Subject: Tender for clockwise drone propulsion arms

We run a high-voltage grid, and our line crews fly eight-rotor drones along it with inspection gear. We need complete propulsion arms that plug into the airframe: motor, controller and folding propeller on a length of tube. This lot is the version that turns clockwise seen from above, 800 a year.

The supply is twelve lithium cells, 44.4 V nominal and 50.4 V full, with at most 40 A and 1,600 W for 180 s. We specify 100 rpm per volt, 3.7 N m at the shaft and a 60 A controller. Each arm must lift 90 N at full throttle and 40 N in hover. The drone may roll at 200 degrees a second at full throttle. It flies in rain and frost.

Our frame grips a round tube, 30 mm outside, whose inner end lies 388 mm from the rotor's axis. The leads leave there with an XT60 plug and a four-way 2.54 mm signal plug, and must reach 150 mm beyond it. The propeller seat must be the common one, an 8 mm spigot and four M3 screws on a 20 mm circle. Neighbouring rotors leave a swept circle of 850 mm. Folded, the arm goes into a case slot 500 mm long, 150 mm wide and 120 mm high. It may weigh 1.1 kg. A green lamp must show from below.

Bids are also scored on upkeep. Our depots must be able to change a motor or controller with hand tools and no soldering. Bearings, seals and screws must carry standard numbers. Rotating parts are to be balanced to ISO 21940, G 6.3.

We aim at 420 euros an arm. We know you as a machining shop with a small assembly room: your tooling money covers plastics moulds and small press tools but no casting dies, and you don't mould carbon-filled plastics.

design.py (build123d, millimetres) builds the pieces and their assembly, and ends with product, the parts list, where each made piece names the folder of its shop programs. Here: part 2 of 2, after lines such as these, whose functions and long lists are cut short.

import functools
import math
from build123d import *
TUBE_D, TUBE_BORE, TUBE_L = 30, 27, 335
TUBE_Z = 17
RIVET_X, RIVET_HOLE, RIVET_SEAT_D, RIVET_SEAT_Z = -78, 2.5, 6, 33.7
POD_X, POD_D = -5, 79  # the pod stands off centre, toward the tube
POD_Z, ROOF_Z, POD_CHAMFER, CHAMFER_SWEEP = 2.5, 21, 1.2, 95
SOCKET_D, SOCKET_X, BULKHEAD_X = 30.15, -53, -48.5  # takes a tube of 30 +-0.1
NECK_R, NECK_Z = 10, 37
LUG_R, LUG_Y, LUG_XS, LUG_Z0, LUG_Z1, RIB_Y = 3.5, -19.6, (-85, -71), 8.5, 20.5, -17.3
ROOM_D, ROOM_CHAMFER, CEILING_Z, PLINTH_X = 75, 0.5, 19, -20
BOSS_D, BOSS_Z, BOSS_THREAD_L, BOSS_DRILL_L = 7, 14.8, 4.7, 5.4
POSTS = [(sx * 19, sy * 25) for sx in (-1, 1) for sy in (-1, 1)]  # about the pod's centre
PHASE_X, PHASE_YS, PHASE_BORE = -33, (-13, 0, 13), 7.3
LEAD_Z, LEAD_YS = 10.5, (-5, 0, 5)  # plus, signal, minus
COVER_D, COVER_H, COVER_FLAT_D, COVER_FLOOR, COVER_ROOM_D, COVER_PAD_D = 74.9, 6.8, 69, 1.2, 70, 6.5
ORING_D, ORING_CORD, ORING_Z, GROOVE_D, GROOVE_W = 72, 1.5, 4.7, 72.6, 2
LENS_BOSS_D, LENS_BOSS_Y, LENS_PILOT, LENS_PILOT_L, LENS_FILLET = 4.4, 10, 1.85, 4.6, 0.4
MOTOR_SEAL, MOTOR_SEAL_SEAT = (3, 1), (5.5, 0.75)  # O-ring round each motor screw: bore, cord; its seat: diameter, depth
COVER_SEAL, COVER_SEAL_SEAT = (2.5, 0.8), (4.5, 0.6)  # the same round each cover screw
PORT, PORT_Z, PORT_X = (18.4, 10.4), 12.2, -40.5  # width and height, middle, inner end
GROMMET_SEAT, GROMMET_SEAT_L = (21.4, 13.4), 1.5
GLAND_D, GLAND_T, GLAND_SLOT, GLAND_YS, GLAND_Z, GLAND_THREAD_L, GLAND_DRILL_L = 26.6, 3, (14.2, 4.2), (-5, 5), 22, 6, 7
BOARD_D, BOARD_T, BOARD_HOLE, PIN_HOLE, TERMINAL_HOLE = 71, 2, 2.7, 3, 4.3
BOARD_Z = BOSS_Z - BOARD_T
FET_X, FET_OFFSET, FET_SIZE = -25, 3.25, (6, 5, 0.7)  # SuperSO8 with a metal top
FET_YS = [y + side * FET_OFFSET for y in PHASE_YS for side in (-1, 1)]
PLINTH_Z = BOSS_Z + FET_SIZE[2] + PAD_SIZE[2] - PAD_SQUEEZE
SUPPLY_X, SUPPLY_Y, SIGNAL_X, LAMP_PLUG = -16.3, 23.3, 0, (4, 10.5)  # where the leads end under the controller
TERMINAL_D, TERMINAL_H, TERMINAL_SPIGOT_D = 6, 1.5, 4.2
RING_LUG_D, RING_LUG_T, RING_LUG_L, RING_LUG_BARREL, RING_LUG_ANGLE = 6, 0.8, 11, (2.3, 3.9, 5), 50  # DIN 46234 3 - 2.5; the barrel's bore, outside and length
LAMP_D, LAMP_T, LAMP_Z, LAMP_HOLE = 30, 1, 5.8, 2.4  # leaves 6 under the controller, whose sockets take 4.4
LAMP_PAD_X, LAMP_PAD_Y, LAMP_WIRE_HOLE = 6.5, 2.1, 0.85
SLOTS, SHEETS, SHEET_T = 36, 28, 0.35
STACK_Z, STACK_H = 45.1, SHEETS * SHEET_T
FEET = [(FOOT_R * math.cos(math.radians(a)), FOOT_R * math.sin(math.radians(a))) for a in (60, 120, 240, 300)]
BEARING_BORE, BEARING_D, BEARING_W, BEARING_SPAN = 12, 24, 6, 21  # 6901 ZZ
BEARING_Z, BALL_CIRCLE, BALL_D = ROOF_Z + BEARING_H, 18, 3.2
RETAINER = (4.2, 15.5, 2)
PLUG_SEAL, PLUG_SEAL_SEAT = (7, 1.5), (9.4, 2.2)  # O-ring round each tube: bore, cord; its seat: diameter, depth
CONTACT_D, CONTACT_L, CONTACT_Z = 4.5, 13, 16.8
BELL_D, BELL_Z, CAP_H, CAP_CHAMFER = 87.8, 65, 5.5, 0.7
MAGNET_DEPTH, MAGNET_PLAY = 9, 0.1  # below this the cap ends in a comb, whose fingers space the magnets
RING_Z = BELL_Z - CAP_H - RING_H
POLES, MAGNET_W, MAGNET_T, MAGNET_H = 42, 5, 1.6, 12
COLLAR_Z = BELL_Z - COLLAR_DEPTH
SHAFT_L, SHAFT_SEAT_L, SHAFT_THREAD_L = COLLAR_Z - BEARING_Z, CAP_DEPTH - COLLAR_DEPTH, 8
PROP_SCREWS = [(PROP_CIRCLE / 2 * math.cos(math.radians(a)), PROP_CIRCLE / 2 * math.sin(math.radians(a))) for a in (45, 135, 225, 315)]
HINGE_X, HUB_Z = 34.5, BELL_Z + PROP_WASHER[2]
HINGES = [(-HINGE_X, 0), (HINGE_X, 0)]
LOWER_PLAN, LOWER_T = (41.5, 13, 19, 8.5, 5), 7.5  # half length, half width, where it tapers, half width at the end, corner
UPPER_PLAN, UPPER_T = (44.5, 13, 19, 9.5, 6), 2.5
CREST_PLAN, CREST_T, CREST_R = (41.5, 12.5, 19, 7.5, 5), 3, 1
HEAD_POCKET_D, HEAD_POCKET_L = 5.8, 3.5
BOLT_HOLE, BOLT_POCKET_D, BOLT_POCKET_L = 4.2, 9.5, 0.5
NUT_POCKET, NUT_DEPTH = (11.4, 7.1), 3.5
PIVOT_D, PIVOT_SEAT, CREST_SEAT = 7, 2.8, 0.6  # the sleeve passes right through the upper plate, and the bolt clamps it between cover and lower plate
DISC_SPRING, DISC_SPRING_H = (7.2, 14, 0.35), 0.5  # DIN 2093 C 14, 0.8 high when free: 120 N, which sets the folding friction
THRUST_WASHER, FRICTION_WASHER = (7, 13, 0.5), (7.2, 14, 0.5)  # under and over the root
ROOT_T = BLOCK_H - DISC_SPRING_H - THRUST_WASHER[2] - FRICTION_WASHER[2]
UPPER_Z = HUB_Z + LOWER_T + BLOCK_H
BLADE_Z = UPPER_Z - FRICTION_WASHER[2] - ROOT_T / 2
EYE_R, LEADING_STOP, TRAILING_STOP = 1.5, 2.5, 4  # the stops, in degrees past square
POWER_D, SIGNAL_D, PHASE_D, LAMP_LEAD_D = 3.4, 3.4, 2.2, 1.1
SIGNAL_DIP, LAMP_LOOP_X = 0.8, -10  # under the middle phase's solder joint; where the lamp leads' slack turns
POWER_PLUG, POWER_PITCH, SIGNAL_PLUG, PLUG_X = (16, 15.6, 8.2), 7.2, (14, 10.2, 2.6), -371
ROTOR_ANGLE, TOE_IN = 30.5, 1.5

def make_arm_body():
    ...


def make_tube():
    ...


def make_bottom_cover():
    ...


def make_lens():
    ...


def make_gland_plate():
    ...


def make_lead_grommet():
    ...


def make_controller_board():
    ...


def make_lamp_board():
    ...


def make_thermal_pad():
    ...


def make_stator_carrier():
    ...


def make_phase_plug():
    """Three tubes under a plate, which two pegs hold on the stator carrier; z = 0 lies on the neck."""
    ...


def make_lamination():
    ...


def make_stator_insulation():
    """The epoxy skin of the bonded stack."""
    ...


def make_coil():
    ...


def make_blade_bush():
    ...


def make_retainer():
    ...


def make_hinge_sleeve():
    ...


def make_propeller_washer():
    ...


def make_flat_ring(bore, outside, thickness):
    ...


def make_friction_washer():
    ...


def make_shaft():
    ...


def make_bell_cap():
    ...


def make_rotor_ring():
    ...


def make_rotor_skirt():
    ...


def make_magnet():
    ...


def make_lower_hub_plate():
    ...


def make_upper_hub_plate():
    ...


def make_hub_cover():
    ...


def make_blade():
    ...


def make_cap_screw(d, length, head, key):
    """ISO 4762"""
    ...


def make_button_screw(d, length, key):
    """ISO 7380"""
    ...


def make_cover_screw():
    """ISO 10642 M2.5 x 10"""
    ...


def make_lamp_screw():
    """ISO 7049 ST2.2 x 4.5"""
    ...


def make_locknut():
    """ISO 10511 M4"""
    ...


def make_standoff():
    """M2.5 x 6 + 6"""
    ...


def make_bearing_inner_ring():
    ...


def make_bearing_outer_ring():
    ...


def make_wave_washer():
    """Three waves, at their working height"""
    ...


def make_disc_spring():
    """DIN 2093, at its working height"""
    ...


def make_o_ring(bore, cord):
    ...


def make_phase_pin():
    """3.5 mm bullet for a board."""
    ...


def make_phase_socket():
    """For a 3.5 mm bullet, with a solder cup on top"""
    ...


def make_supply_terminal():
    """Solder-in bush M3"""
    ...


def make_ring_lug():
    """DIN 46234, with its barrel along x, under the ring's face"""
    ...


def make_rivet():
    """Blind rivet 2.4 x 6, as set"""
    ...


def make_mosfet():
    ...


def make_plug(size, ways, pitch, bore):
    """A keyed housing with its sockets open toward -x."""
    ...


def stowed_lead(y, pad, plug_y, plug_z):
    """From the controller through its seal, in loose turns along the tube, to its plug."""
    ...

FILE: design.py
def lug_place(side):
    return Pos(SUPPLY_X, side * SUPPLY_Y, BOARD_Z - TERMINAL_H) * Rot(Z=180 + side * RING_LUG_ANGLE)


def power_lead_end(side):
    """The mouth of a lug's barrel, and the way that it points."""
    mouth = Plane(lug_place(side) * Pos(RING_LUG_L, 0, -RING_LUG_BARREL[1] / 2))
    return [([*mouth.origin], [*mouth.x_dir])]


def lamp_lead(side):
    """From the controller's socket to the lamp, by a loop that lets the cover come away."""
    (x, y), low, end = LAMP_PLUG, LAMP_Z + LAMP_T + LAMP_LEAD_D / 2, -side * LAMP_PAD_Y
    start = y + side * 0.6
    way = [(x, start, LEAD_Z, -1, 0), (LAMP_LOOP_X, start, LEAD_Z - 1, -1, 0), (LAMP_LOOP_X - (start - end) / 2, (start + end) / 2, low + 0.5, 0, -1), (LAMP_LOOP_X, end, low, 1, 0), (LAMP_PAD_X, end, low, 1, 0)]
    return [["arm", [x, y, z], [dx, dy, 0]] for x, y, z, dx, dy in way]


if __name__ == "__main__":
    rotor, pod, flip = Rot(Z=ROTOR_ANGLE), Pos(POD_X, 0, 0), Rot(X=180)
    hinges = [rotor * Pos(x, y, 0) for x, y in HINGES]
    plug_z = TUBE_Z - math.sqrt((TUBE_BORE / 2) ** 2 - (POWER_PLUG[1] / 2) ** 2)
    lamination, coil, magnet, blade, mosfet = make_lamination(), make_coil(), make_magnet(), make_blade(), make_mosfet()
    plug_seal, motor_seal, cover_seal, gland = make_o_ring(*PLUG_SEAL), make_o_ring(*MOTOR_SEAL), make_o_ring(*COVER_SEAL), Plane.YZ.offset(BULKHEAD_X - GLAND_T).location
    phase_pin, phase_socket, terminal, ring_lug, terminal_screw = make_phase_pin(), make_phase_socket(), make_supply_terminal(), make_ring_lug(), make_button_screw(3, 4, 2)
    inner_ring, outer_ring, sleeve, washer = make_bearing_inner_ring(), make_bearing_outer_ring(), make_hinge_sleeve(), make_friction_washer()
    bush, disc_spring, thrust_washer = make_blade_bush(), make_disc_spring(), make_flat_ring(*THRUST_WASHER)
    clamp_screw, motor_screw, hinge_bolt, prop_screw = make_button_screw(3, 10, 2), make_button_screw(3, 8, 2), make_button_screw(4, 30, 2.5), make_cap_screw(3, 30, 5.5, 2.5)
    standoff, cover_screw, lamp_screw, locknut = make_standoff(), make_cover_screw(), make_lamp_screw(), make_locknut()
    assembly = Compound(children=[
        Pos(0, 0, 0) * make_arm_body(),  # Arm body-1
        Pos(SOCKET_X, 0, TUBE_Z) * make_tube(),  # Tube-1
        *[Pos(x, LUG_Y, LUG_Z1) * clamp_screw for x in LUG_XS],  # Clamp screw
        Pos(RIVET_X, 0, RIVET_SEAT_Z) * make_rivet(),  # Rivet-1
        gland * Pos(0, PORT_Z, GLAND_T + GROMMET_SEAT_L) * make_lead_grommet(),  # Lead grommet-1
        gland * Pos(0, TUBE_Z) * make_gland_plate(),  # Gland plate-1
        *[gland * Pos(y, GLAND_Z) * flip * motor_screw for y in GLAND_YS],  # Gland screw
        Pos(FET_X, 0, PLINTH_Z) * make_thermal_pad(),  # Thermal pad-1
        pod * Pos(Z=BOARD_Z) * make_controller_board(),  # Controller board-1
        *[Pos(FET_X, y, BOSS_Z) * mosfet for y in FET_YS],  # MOSFET
        *[Pos(PHASE_X, y, BOSS_Z) * phase_pin for y in PHASE_YS],  # Phase pin
        *[Pos(SUPPLY_X, side * SUPPLY_Y, BOARD_Z) * terminal for side in (-1, 1)],  # Supply terminal
        *[lug_place(side) * ring_lug for side in (-1, 1)],  # Ring lug
        *[lug_place(side) * Pos(Z=-RING_LUG_T) * flip * terminal_screw for side in (-1, 1)],  # Terminal screw
        *[pod * Pos(x, y, BOARD_Z) * flip * standoff for x, y in POSTS],  # Standoff
        pod * make_bottom_cover(),  # Bottom cover-1
        pod * Pos(Z=ORING_Z) * make_o_ring(ORING_D, ORING_CORD),  # O-ring-1
        *[pod * Pos(x, y, COVER_H - COVER_SEAL_SEAT[1] / 2) * cover_seal for x, y in POSTS],  # Cover screw seal
        pod * make_lens(),  # Lens-1
        pod * Pos(Z=LAMP_Z) * make_lamp_board(),  # Lamp board-1
        *[pod * Pos(0, y, LAMP_Z + LAMP_T) * lamp_screw for y in (-LENS_BOSS_Y, LENS_BOSS_Y)],  # Lamp screw
        *[pod * Pos(x, y, 0) * flip * cover_screw for x, y in POSTS],  # Cover screw
        Pos(PLUG_X, 0, plug_z) * make_plug(POWER_PLUG, 2, POWER_PITCH, 3.5),  # Power plug-1
        Pos(PLUG_X, 0, plug_z + POWER_PLUG[2]) * make_plug(SIGNAL_PLUG, 4, 2.54, 1),  # Signal plug-1
        Pos(Z=ROOF_Z) * make_stator_carrier(),  # Stator carrier-1
        *[Pos(x, y, CEILING_Z) * flip * motor_screw for x, y in FEET],  # Motor screw
        *[Pos(x, y, ROOF_Z - MOTOR_SEAL_SEAT[1] / 2) * motor_seal for x, y in FEET],  # Motor screw seal
        *[Pos(Z=STACK_Z + k * SHEET_T) * lamination for k in range(SHEETS)],  # Lamination
        Pos(Z=STACK_Z) * make_stator_insulation(),  # Stator insulation-1
        *[Pos(Z=STACK_Z + STACK_H / 2) * Rot(Z=k * 360 / SLOTS) * coil for k in range(SLOTS)],  # Coil
        Pos(Z=NECK_Z) * make_phase_plug(),  # Phase plug-1
        *[Pos(PHASE_X, y, CONTACT_Z) * phase_socket for y in PHASE_YS],  # Phase socket
        *[Pos(PHASE_X, y, NECK_Z - PLUG_SEAL_SEAT[1] + PLUG_SEAL[1] / 2) * plug_seal for y in PHASE_YS],  # Phase plug seal
        *[Pos(Z=BEARING_Z + k * BEARING_SPAN) * outer_ring for k in (0, 1)],  # Bearing outer ring
        *[Pos(Z=BEARING_Z + k * BEARING_SPAN) * inner_ring for k in (0, 1)],  # Bearing inner ring
        Pos(Z=BEARING_Z + BEARING_SPAN + BEARING_W) * make_wave_washer(),  # Wave washer-1
        Pos(Z=COLLAR_Z) * make_shaft(),  # Shaft-1
        Pos(Z=BEARING_Z - RETAINER[2]) * make_retainer(),  # Retainer-1
        Pos(Z=BEARING_Z - RETAINER[2]) * flip * make_button_screw(4, 8, 2.5),  # End screw-1
        rotor * Pos(Z=BELL_Z) * make_bell_cap(),  # Bell cap-1
        Pos(Z=RING_Z) * make_rotor_ring(),  # Rotor ring-1
        Pos(Z=RING_Z) * make_rotor_skirt(),  # Rotor skirt-1
        *[rotor * Pos(Z=BELL_Z - MAGNET_DEPTH - MAGNET_H) * Rot(Z=k * 360 / POLES) * magnet for k in range(POLES)],  # Magnet
        rotor * Pos(Z=BELL_Z) * make_propeller_washer(),  # Propeller washer-1
        rotor * Pos(Z=HUB_Z) * make_lower_hub_plate(),  # Lower hub plate-1
        rotor * Pos(Z=UPPER_Z) * make_upper_hub_plate(),  # Upper hub plate-1
        rotor * Pos(Z=UPPER_Z + UPPER_T) * make_hub_cover(),  # Hub cover-1
        *[rotor * Pos(x, y, UPPER_Z + UPPER_T - HEAD_POCKET_L) * prop_screw for x, y in PROP_SCREWS],  # Propeller screw
        *[hinge * Pos(Z=HUB_Z + LOWER_T - PIVOT_SEAT) * sleeve for hinge in hinges],  # Hinge sleeve
        *[hinge * Pos(Z=HUB_Z + LOWER_T) * disc_spring for hinge in hinges],  # Disc spring
        *[hinge * Pos(Z=HUB_Z + LOWER_T + DISC_SPRING_H) * thrust_washer for hinge in hinges],  # Thrust washer
        *[hinge * Pos(Z=BLADE_Z + ROOT_T / 2) * washer for hinge in hinges],  # Friction washer
        *[hinge * Pos(Z=UPPER_Z + UPPER_T + CREST_T - BOLT_POCKET_L) * hinge_bolt for hinge in hinges],  # Hinge bolt
        *[hinge * Pos(Z=HUB_Z + NUT_DEPTH) * Rot(Z=90) * flip * locknut for hinge in hinges],  # Locknut
        *[hinge * Pos(Z=BLADE_Z) * Rot(Z=side * TOE_IN) * blade for hinge, side in zip(hinges, (-1, 1))],  # Blade
        *[hinge * Pos(Z=BLADE_Z - ROOT_T / 2) * bush for hinge in hinges],  # Blade bush
    ])

    def copies(name, count):
        return [f"{name}-{k + 1}" for k in range(count)]

    def made(name, material, finish, **more):
        return {name: {"folder": name.lower().replace(" ", "_"), "material": material, "finish": finish, **more}}

    def put(names, way, travel):
        return {"put": [names] if isinstance(names, str) else names, "from": way, "travel": travel}

    def thread(male, d, pitch, start, end):
        return {"male": male, "d": d, "pitch": pitch, "from": start, "to": end}

    ABOVE, BELOW, INBOARD = [0, 0, 1], [0, 0, -1], [-1, 0, 0]
    BLACK, SLATE = "#161616 anodised aluminium", "#2b2b2b anodised aluminium"
    sheets, coils, magnets, mosfets = copies("Lamination", SHEETS), copies("Coil", SLOTS), copies("Magnet", POLES), copies("MOSFET", len(FET_YS))
    left_hinge, right_hinge = ([*hinge.position][:2] + [BLADE_Z] for hinge in hinges)
    pins, sockets, terminals = copies("Phase pin", 3), copies("Phase socket", 3), copies("Supply terminal", 2)
    TOP_RPM = 3650  # where this propeller takes 3.6 N m and 1560 W; unloaded, the motor would reach 4440
    left_range, right_range = [TOE_IN - LEADING_STOP, 180 + TOE_IN + TRAILING_STOP], [TOE_IN - TRAILING_STOP, 180 + TOE_IN + LEADING_STOP]

    product = {
        "name": "Drone propulsion arm, 100 KV, 12S, with folding propeller",
        "yearly": 800,
        "pieces": {
            **made("Arm body", "aluminium 6061-T6", BLACK),  # an alloy that doesn't crack under the clamp's lasting stress
            **made("Lead grommet", "silicone", "black rubber"),
            **made("Gland plate", "acetal (POM)", "black plastic"),
            **made("Bottom cover", "aluminium 6061-T6", BLACK),
            **made("Lens", "PC", "clear"),
            **made("Thermal pad", "silicone", "grey rubber"),  # ceramic-filled, 6 W/m K and insulating
            **made("Controller board", "FR4", "black plastic"),
            **made("Lamp board", "FR4", "white plastic"),
            **made("Stator carrier", "aluminium 6061-T6", BLACK),
            **made("Lamination", "electrical steel M270-35A", "dark grey steel"),
            **made("Phase plug", "PBT-GF30 V0", "black plastic"),
            **made("Retainer", "stainless steel 303", "stainless steel"),
            **made("Shaft", "stainless steel 420", "stainless steel", threads=[thread(False, 4, 0.7, [0, 0, -SHAFT_L], [0, 0, SHAFT_THREAD_L - SHAFT_L])]),
            **made("Bell cap", "aluminium 7075-T6", BLACK),
            **made("Rotor ring", "mild steel S235", "#161616 paint"),
            **made("Rotor skirt", "aluminium 6061-T6", BLACK),
            **made("Propeller washer", "aluminium 6061-T6", "aluminium"),
            **made("Lower hub plate", "aluminium 7075-T6", SLATE),
            **made("Upper hub plate", "aluminium 7075-T6", SLATE),
            **made("Hub cover", "aluminium 6061-T6", SLATE),
            **made("Hinge sleeve", "stainless steel 420", "stainless steel"),
            **made("Blade bush", "brass C360", "brass"),
            **made("Friction washer", "acetal (POM)", "black plastic"),
            **made("Blade", "PA6-GF30", "#242424 plastic"),
            "Tube": {"bought": "roll-wrapped carbon fibre tube 30 x 27 x 335, 3K twill under an insulating glass scrim", "material": "carbon fibre and epoxy", "finish": "#1c1c1c plastic", "grams": 70},
            "Stator insulation": {"bought": "epoxy resin for coating stator slots, class 180, cured in place 0.2 thick", "material": "resin", "finish": "green plastic", "grams": 3.5},
            "Coil": {"bought": "enamelled copper wire 0.8, class 180, 11 turns on a tooth", "material": "copper", "finish": "copper", "grams": 1.7},
            "Magnet": {"bought": "neodymium arc magnet N45SH 12 x 5 x 1.6, nickel plated", "material": "neodymium", "finish": "nickel", "grams": 0.71},
            "MOSFET": {"bought": "MOSFET BSC023N08NS5SC, 80 V, 200 A, 2.3 milliohms, SuperSO8 cooled on both sides", "material": "epoxy", "finish": "black plastic", "grams": 0.1},
            "Bearing outer ring": {"bought": "BEARING 6901"},
            "Bearing inner ring": {"bought": "BEARING 6901"},
            "Wave washer": {"bought": "wave spring washer 12 x 18 x 0.2, for 12 mm shaft, 25 N", "material": "spring steel", "finish": "bright steel", "grams": 0.22, "flexible": True},
            "Disc spring": {"bought": "disc spring DIN 2093 C, 14 x 7.2 x 0.35, 120 N, stainless", "material": "stainless spring steel 301", "finish": "stainless steel", "grams": 0.31, "flexible": True},
            "Thrust washer": {"bought": "shim ring DIN 988 7 x 13 x 0.5, hard stainless strip", "material": "stainless spring steel 301", "finish": "stainless steel", "grams": 0.37},
            "Phase pin": {"bought": "3.5 mm bullet plug for a board, gold plated, 60 A", "material": "brass", "finish": "gold", "grams": 0.7},
            "Phase socket": {"bought": "3.5 mm bullet socket with solder cup, gold plated, 60 A", "material": "brass", "finish": "gold", "grams": 0.9},
            "Supply terminal": {"bought": "solder-in threaded terminal M3, 6 across, tinned brass, 60 A", "material": "brass", "finish": "tin", "grams": 0.4,
                                "threads": [thread(False, 3, 0.5, [0, 0, -TERMINAL_H], [0, 0, BOARD_T])]},
            "Ring lug": {"bought": "bare ring terminal DIN 46234 2.5 mm2, M3", "material": "copper", "finish": "tin", "grams": 0.55},
            "Phase plug seal": {"bought": "ORING 7x1.5", "material": "silicone"},
            "O-ring": {"bought": "ORING 72x1.5", "material": "silicone"},
            "Motor screw seal": {"bought": "ORING 3x1", "material": "silicone"},
            "Cover screw seal": {"bought": "ORING 2.5x0.8", "material": "silicone"},
            "Rivet": {"bought": "blind rivet 2.4 x 6, dome, stainless, grip 2 to 4", "material": "stainless steel", "finish": "stainless steel", "grams": 0.3, "set": True},
            "Standoff": {"bought": "male-female hexagon standoff M2.5 x 6 + 6, 5 across flats, brass", "material": "brass", "finish": "brass", "grams": 1.15,
                         "threads": [thread(True, 2.5, 0.45, [0, 0, -0.7], [0, 0, -6]), thread(False, 2.5, 0.45, [0, 0, 6], [0, 0, 1.5])]},
            "Power plug": {"bought": "XT60 plug, 60 A", "material": "nylon", "finish": "yellow plastic", "grams": 3.5},
            "Signal plug": {"bought": "keyed signal plug, 4 ways, 2.54 mm", "material": "nylon", "finish": "black plastic", "grams": 0.6},
            # Every screw that goes into a tapped hole is set with medium thread locker.
            "Clamp screw": {"bought": "ISO7380 M3x10", "finish": "black zinc steel"},  # 0.45 N m
            "Motor screw": {"bought": "ISO7380 M3x8"},  # 0.8 N m
            "Gland screw": {"bought": "ISO7380 M3x8", "finish": "stainless steel"},  # 0.25 N m
            "Terminal screw": {"bought": "ISO7380 M3x4", "finish": "stainless steel"},  # 0.5 N m
            "End screw": {"bought": "ISO7380 M4x8", "finish": "stainless steel"},  # 1.5 N m
            "Cover screw": {"bought": "ISO10642 M2.5x10", "finish": "stainless steel"},
            "Lamp screw": {"bought": "TAPPING 2.2x4.5"},  # ISO 7049 ST2.2 x 4.5
            "Propeller screw": {"bought": "ISO4762 M3x30", "finish": "black zinc steel"},  # 1.1 N m
            "Hinge bolt": {"bought": "ISO7380 M4x30", "finish": "stainless steel"},  # 1.5 N m, solid on the sleeve
            "Locknut": {"bought": "ISO10511 M4"},
        },
        "bodies": {
            "arm": ["Arm body-1"],
            "rotor": ["Bell cap-1", "Rotor ring-1", "Rotor skirt-1", *magnets, "Shaft-1", *copies("Bearing inner ring", 2), "Wave washer-1", "Retainer-1", "End screw-1",
                      "Propeller washer-1", "Lower hub plate-1", "Upper hub plate-1", "Hub cover-1", *copies("Propeller screw", 4), *copies("Hinge sleeve", 2),
                      *copies("Disc spring", 2), *copies("Thrust washer", 2), *copies("Friction washer", 2), *copies("Hinge bolt", 2), *copies("Locknut", 2)],
            "left blade": ["Blade-1", "Blade bush-1"],
            "right blade": ["Blade-2", "Blade bush-2"],
        },
        "joins": [
            ["Tube-1", "Arm body-1", "clamp"],  # tube and rivet go in wet with sealant, which keeps rain from between carbon and aluminium
            ["Lead grommet-1", "Arm body-1", "press"],
            ["Thermal pad-1", "Arm body-1", "glue"],  # it clings by its own tack until the MOSFETs squeeze it
            *[[name, "Controller board-1", "solder"] for name in (*mosfets, *pins, *terminals)],
            ["Lens-1", "Bottom cover-1", "glue"],
            ["Power plug-1", "Tube-1", "rests"],  # both plugs hang on their leads, and lie stowed in the tube until the arm is mounted
            ["Signal plug-1", "Power plug-1", "rests"],
            *[[name, under, "glue"] for name, under in zip(sheets, ["Stator carrier-1", *sheets])],
            ["Stator insulation-1", sheets[-1], "glue"],  # fused onto the whole stack
            *[[name, "Stator insulation-1", "glue"] for name in coils],  # varnished
            ["Phase plug-1", "Stator carrier-1", "glue"],
            *[[name, "Phase plug-1", "glue"] for name in sockets],  # potted with the winding's ends
            *[[name, "Stator carrier-1", "press"] for name in copies("Bearing outer ring", 2)],  # with retaining compound, which holds when the hub is hot
            ["Shaft-1", "Bell cap-1", "press"],
            *[[name, "Rotor ring-1", "press"] for name in ("Bell cap-1", "Rotor skirt-1")],  # bonded with retaining compound as well
            *[[name, "Rotor ring-1", "glue"] for name in magnets],  # poles alternate
            *[[name, insert, "overmould"] for name, insert in zip(copies("Blade", 2), copies("Blade bush", 2))],
        ],
        "joints": [
            {"name": "spin", "type": "hinge", "on": "arm", "moves": "rotor", "at": [0, 0, STACK_Z + STACK_H / 2], "axis": BELOW},
            {"name": "left fold", "type": "hinge", "on": "rotor", "moves": "left blade", "at": left_hinge, "axis": ABOVE, "range": left_range,
             "after": {"right fold": 90}, "holds_by": ["Friction washer-1", "Blade-1"]},
            {"name": "right fold", "type": "hinge", "on": "rotor", "moves": "right blade", "at": right_hinge, "axis": BELOW, "range": right_range,
             "after": {"left fold": 90}, "holds_by": ["Friction washer-2", "Blade-2"]},
        ],
        "stops": [{"joint": joint, "at": angle, "between": [name, "Lower hub plate-1"]} for joint, name, ends in (("left fold", "Blade-1", left_range), ("right fold", "Blade-2", right_range)) for angle in ends],
        "drives": [{"joint": "spin", "by": [sheets[SHEETS // 2], "Magnet-1"], "rated": 2, "peak": 3.7, "speed": TOP_RPM * 6, "brake": False}],
        "tools": [{"on": "Lower hub plate-1", "at": [0, 0, BLADE_Z], "payload_kg": 9}],  # the peak thrust, which pulls upward
        # Supply: 12S pack, 44.4 V (50.4 V full), 40 A, from the XT60 plug by two 14 AWG leads and their lugs to J1 and J2 of the controller. The pack and its protection belong to the drone.
        # Eight 80 V capacitors share the bridge's ripple: 11 A at rated torque, 18 A at the peak.
        # 12 V, 0.3 A, from the controller's step-down converter: gate drivers, and the lamp board by two leads from J7.
        # 3.3 V, 0.1 A, from the controller's regulator: microcontroller, shunt amplifiers, thermistor and bus divider.
        # Motor: three half bridges of 80 V, 200 A MOSFETs, by the pins J3, J4 and J5 in the winding's plug. It has no brake, encoder or fan.
        # The winding is a star, with two parallel paths of six coils in each phase: 100 rpm a volt, 81 milliohms.
        # Throttle pulse, serial pair and ground: four-core lead from the signal plug to J6.
        # Full throttle asks for 3650 rpm on any pack. The firmware holds 40 A and 1600 W without stopping, eases off as the board or its model of the winding gets hot,
        # and shuts the bridge only on a short circuit or a lost pulse
        "cables": [
            *[{"d": POWER_D, "finish": finish, "through": stowed_lead(y, power_lead_end(side), side * POWER_PITCH / 2, plug_z + POWER_PLUG[2] / 2)}
              for y, side, finish in ((LEAD_YS[0], -1, "red rubber"), (LEAD_YS[2], 1, "black rubber"))],
            {"d": SIGNAL_D, "finish": "white rubber",
             "through": stowed_lead(LEAD_YS[1], [([x, 0, z], INBOARD) for x, z in ((SIGNAL_X, LEAD_Z), (FET_X + 3, LEAD_Z), (PHASE_X, LEAD_Z - SIGNAL_DIP))], 0, plug_z + POWER_PLUG[2] + SIGNAL_PLUG[2] / 2)},
            *[{"d": PHASE_D, "finish": "black rubber", "through": [["arm", [PHASE_X, y, z], BELOW] for z in (STACK_Z - 1.8, NECK_Z, CONTACT_Z + CONTACT_L - 2)]} for y in PHASE_YS],  # the winding's ends, sleeved
            *[{"d": LAMP_LEAD_D, "finish": finish, "through": lamp_lead(side)} for side, finish in ((1, "red rubber"), (-1, "black rubber"))],
        ],
        "order": [
            {"put": ["Arm body-1"]},
            put(copies("Motor screw seal", 4), ABOVE, 5),
            {"group": "motor", "steps": [
                {"put": ["Stator carrier-1"]},
                *[put(name, ABOVE, 15) for name in sheets],
                {"put": ["Stator insulation-1"], "in_place": "poured"},
                *[{"put": [name], "in_place": "wound"} for name in coils],
                put(["Bearing outer ring-1", "Bearing inner ring-1"], BELOW, 14),
                put(["Bearing outer ring-2", "Bearing inner ring-2"], ABOVE, 10),
                {"group": "winding's plug", "steps": [{"put": ["Phase plug-1"]}, put(sockets, BELOW, 15), put(copies("Phase plug seal", 3), BELOW, 22)]},
                {"put": ["@winding's plug"], "path": [[0, 0, -5], [-25, 0, 0]]},  # the stator is then tested at 500 V
                {"group": "bell", "steps": [
                    {"put": ["Bell cap-1"]},
                    put("Shaft-1", ABOVE, 42),
                    put("Rotor ring-1", BELOW, 35),
                    put(magnets, BELOW, 32),
                    put("Rotor skirt-1", BELOW, 20),  # the bell is then balanced in two planes to G 6.3, 3 g mm, by putty in the cap's bays and the skirt's gutter
                    put("Wave washer-1", BELOW, 30),  # a dab of grease keeps it on the shaft
                ]},
                put("@bell", ABOVE, 32),
                put("Retainer-1", BELOW, 12),
                put("End screw-1", BELOW, 18),
            ]},
            put("@motor", ABOVE, 25),
            put(copies("Motor screw", 4), BELOW, 28),
            put("Thermal pad-1", BELOW, 20),
            {"group": "controller", "steps": [{"put": ["Controller board-1"]}, put(mosfets, ABOVE, 5), put(pins, ABOVE, 8), put(terminals, BELOW, 15)]},
            put("@controller", BELOW, 24),
            put(copies("Standoff", 4), BELOW, 20),
            put("Lead grommet-1", INBOARD, 52),
            put("Gland plate-1", INBOARD, 48),
            put(copies("Gland screw", 2), INBOARD, 55),
            put(copies("Ring lug", 2), BELOW, 12),
            put(copies("Terminal screw", 2), BELOW, 16),
            {"group": "lid", "steps": [
                {"put": ["Bottom cover-1"]},
                put("Lens-1", ABOVE, 8),
                put("Lamp board-1", ABOVE, 8),
                put(copies("Lamp screw", 2), ABOVE, 8),
                put("O-ring-1", ABOVE, 5),
                put(copies("Cover screw seal", 4), ABOVE, 5),
            ]},
            put("@lid", BELOW, 12),
            put(copies("Cover screw", 4), BELOW, 12),
            put("Tube-1", INBOARD, 42),
            put(copies("Clamp screw", 2), ABOVE, 25),
            put("Rivet-1", ABOVE, 10),
            put("Power plug-1", INBOARD, 22),
            put("Signal plug-1", INBOARD, 22),
            put("Propeller washer-1", ABOVE, 10),
            {"group": "propeller", "steps": [
                {"put": ["Lower hub plate-1"]},
                put(copies("Hinge sleeve", 2), ABOVE, 12),
                put(copies("Disc spring", 2), ABOVE, 20),
                put(copies("Thrust washer", 2), ABOVE, 20),
                # the two blades are a pair, matched on a knife edge to 0.1% of their moment
                *[step for name, insert in zip(copies("Blade", 2), copies("Blade bush", 2)) for step in (
                    {"group": name.lower(), "steps": [{"put": [name]}, put(insert, ABOVE, 17)]}, put(f"@{name.lower()}", ABOVE, 25))],
                put(copies("Friction washer", 2), ABOVE, 6),
                put("Upper hub plate-1", ABOVE, 8),
                put("Hub cover-1", ABOVE, 5),
                put(copies("Locknut", 2), BELOW, 8),
                put(copies("Hinge bolt", 2), ABOVE, 32),  # the open propeller is then balanced to G 6.3, 3 g mm, by putty in the pockets under the hub's arms
            ]},
            put("@propeller", ABOVE, 10),
            put(copies("Propeller screw", 4), ABOVE, 38),
        ],
        "show": [
            {"move": {"left fold": 90 + TOE_IN, "right fold": 90 + TOE_IN}, "seconds": 1.5},
            {"light": True, "seconds": 0.5},
            {"move": {"spin": 180}, "seconds": 1},
            {"move": {"spin": 1800}, "seconds": 3, "steady": True},
        ],
        "stands": False,
        "mounted": ["Tube-1"],
        "part_of": "multirotor drone",
        "carries": [{"on": ["Lower hub plate-1"], "newtons": 90, "way": ABOVE}],  # the thrust arises along the blades, which spinning holds straight
        "spec": {
            "grams": 902,
            "volts": 44.4,
            "watts": 1600,
            "loads": [{"joint": "spin", "newton_metres": 3.7}],
        },
    }
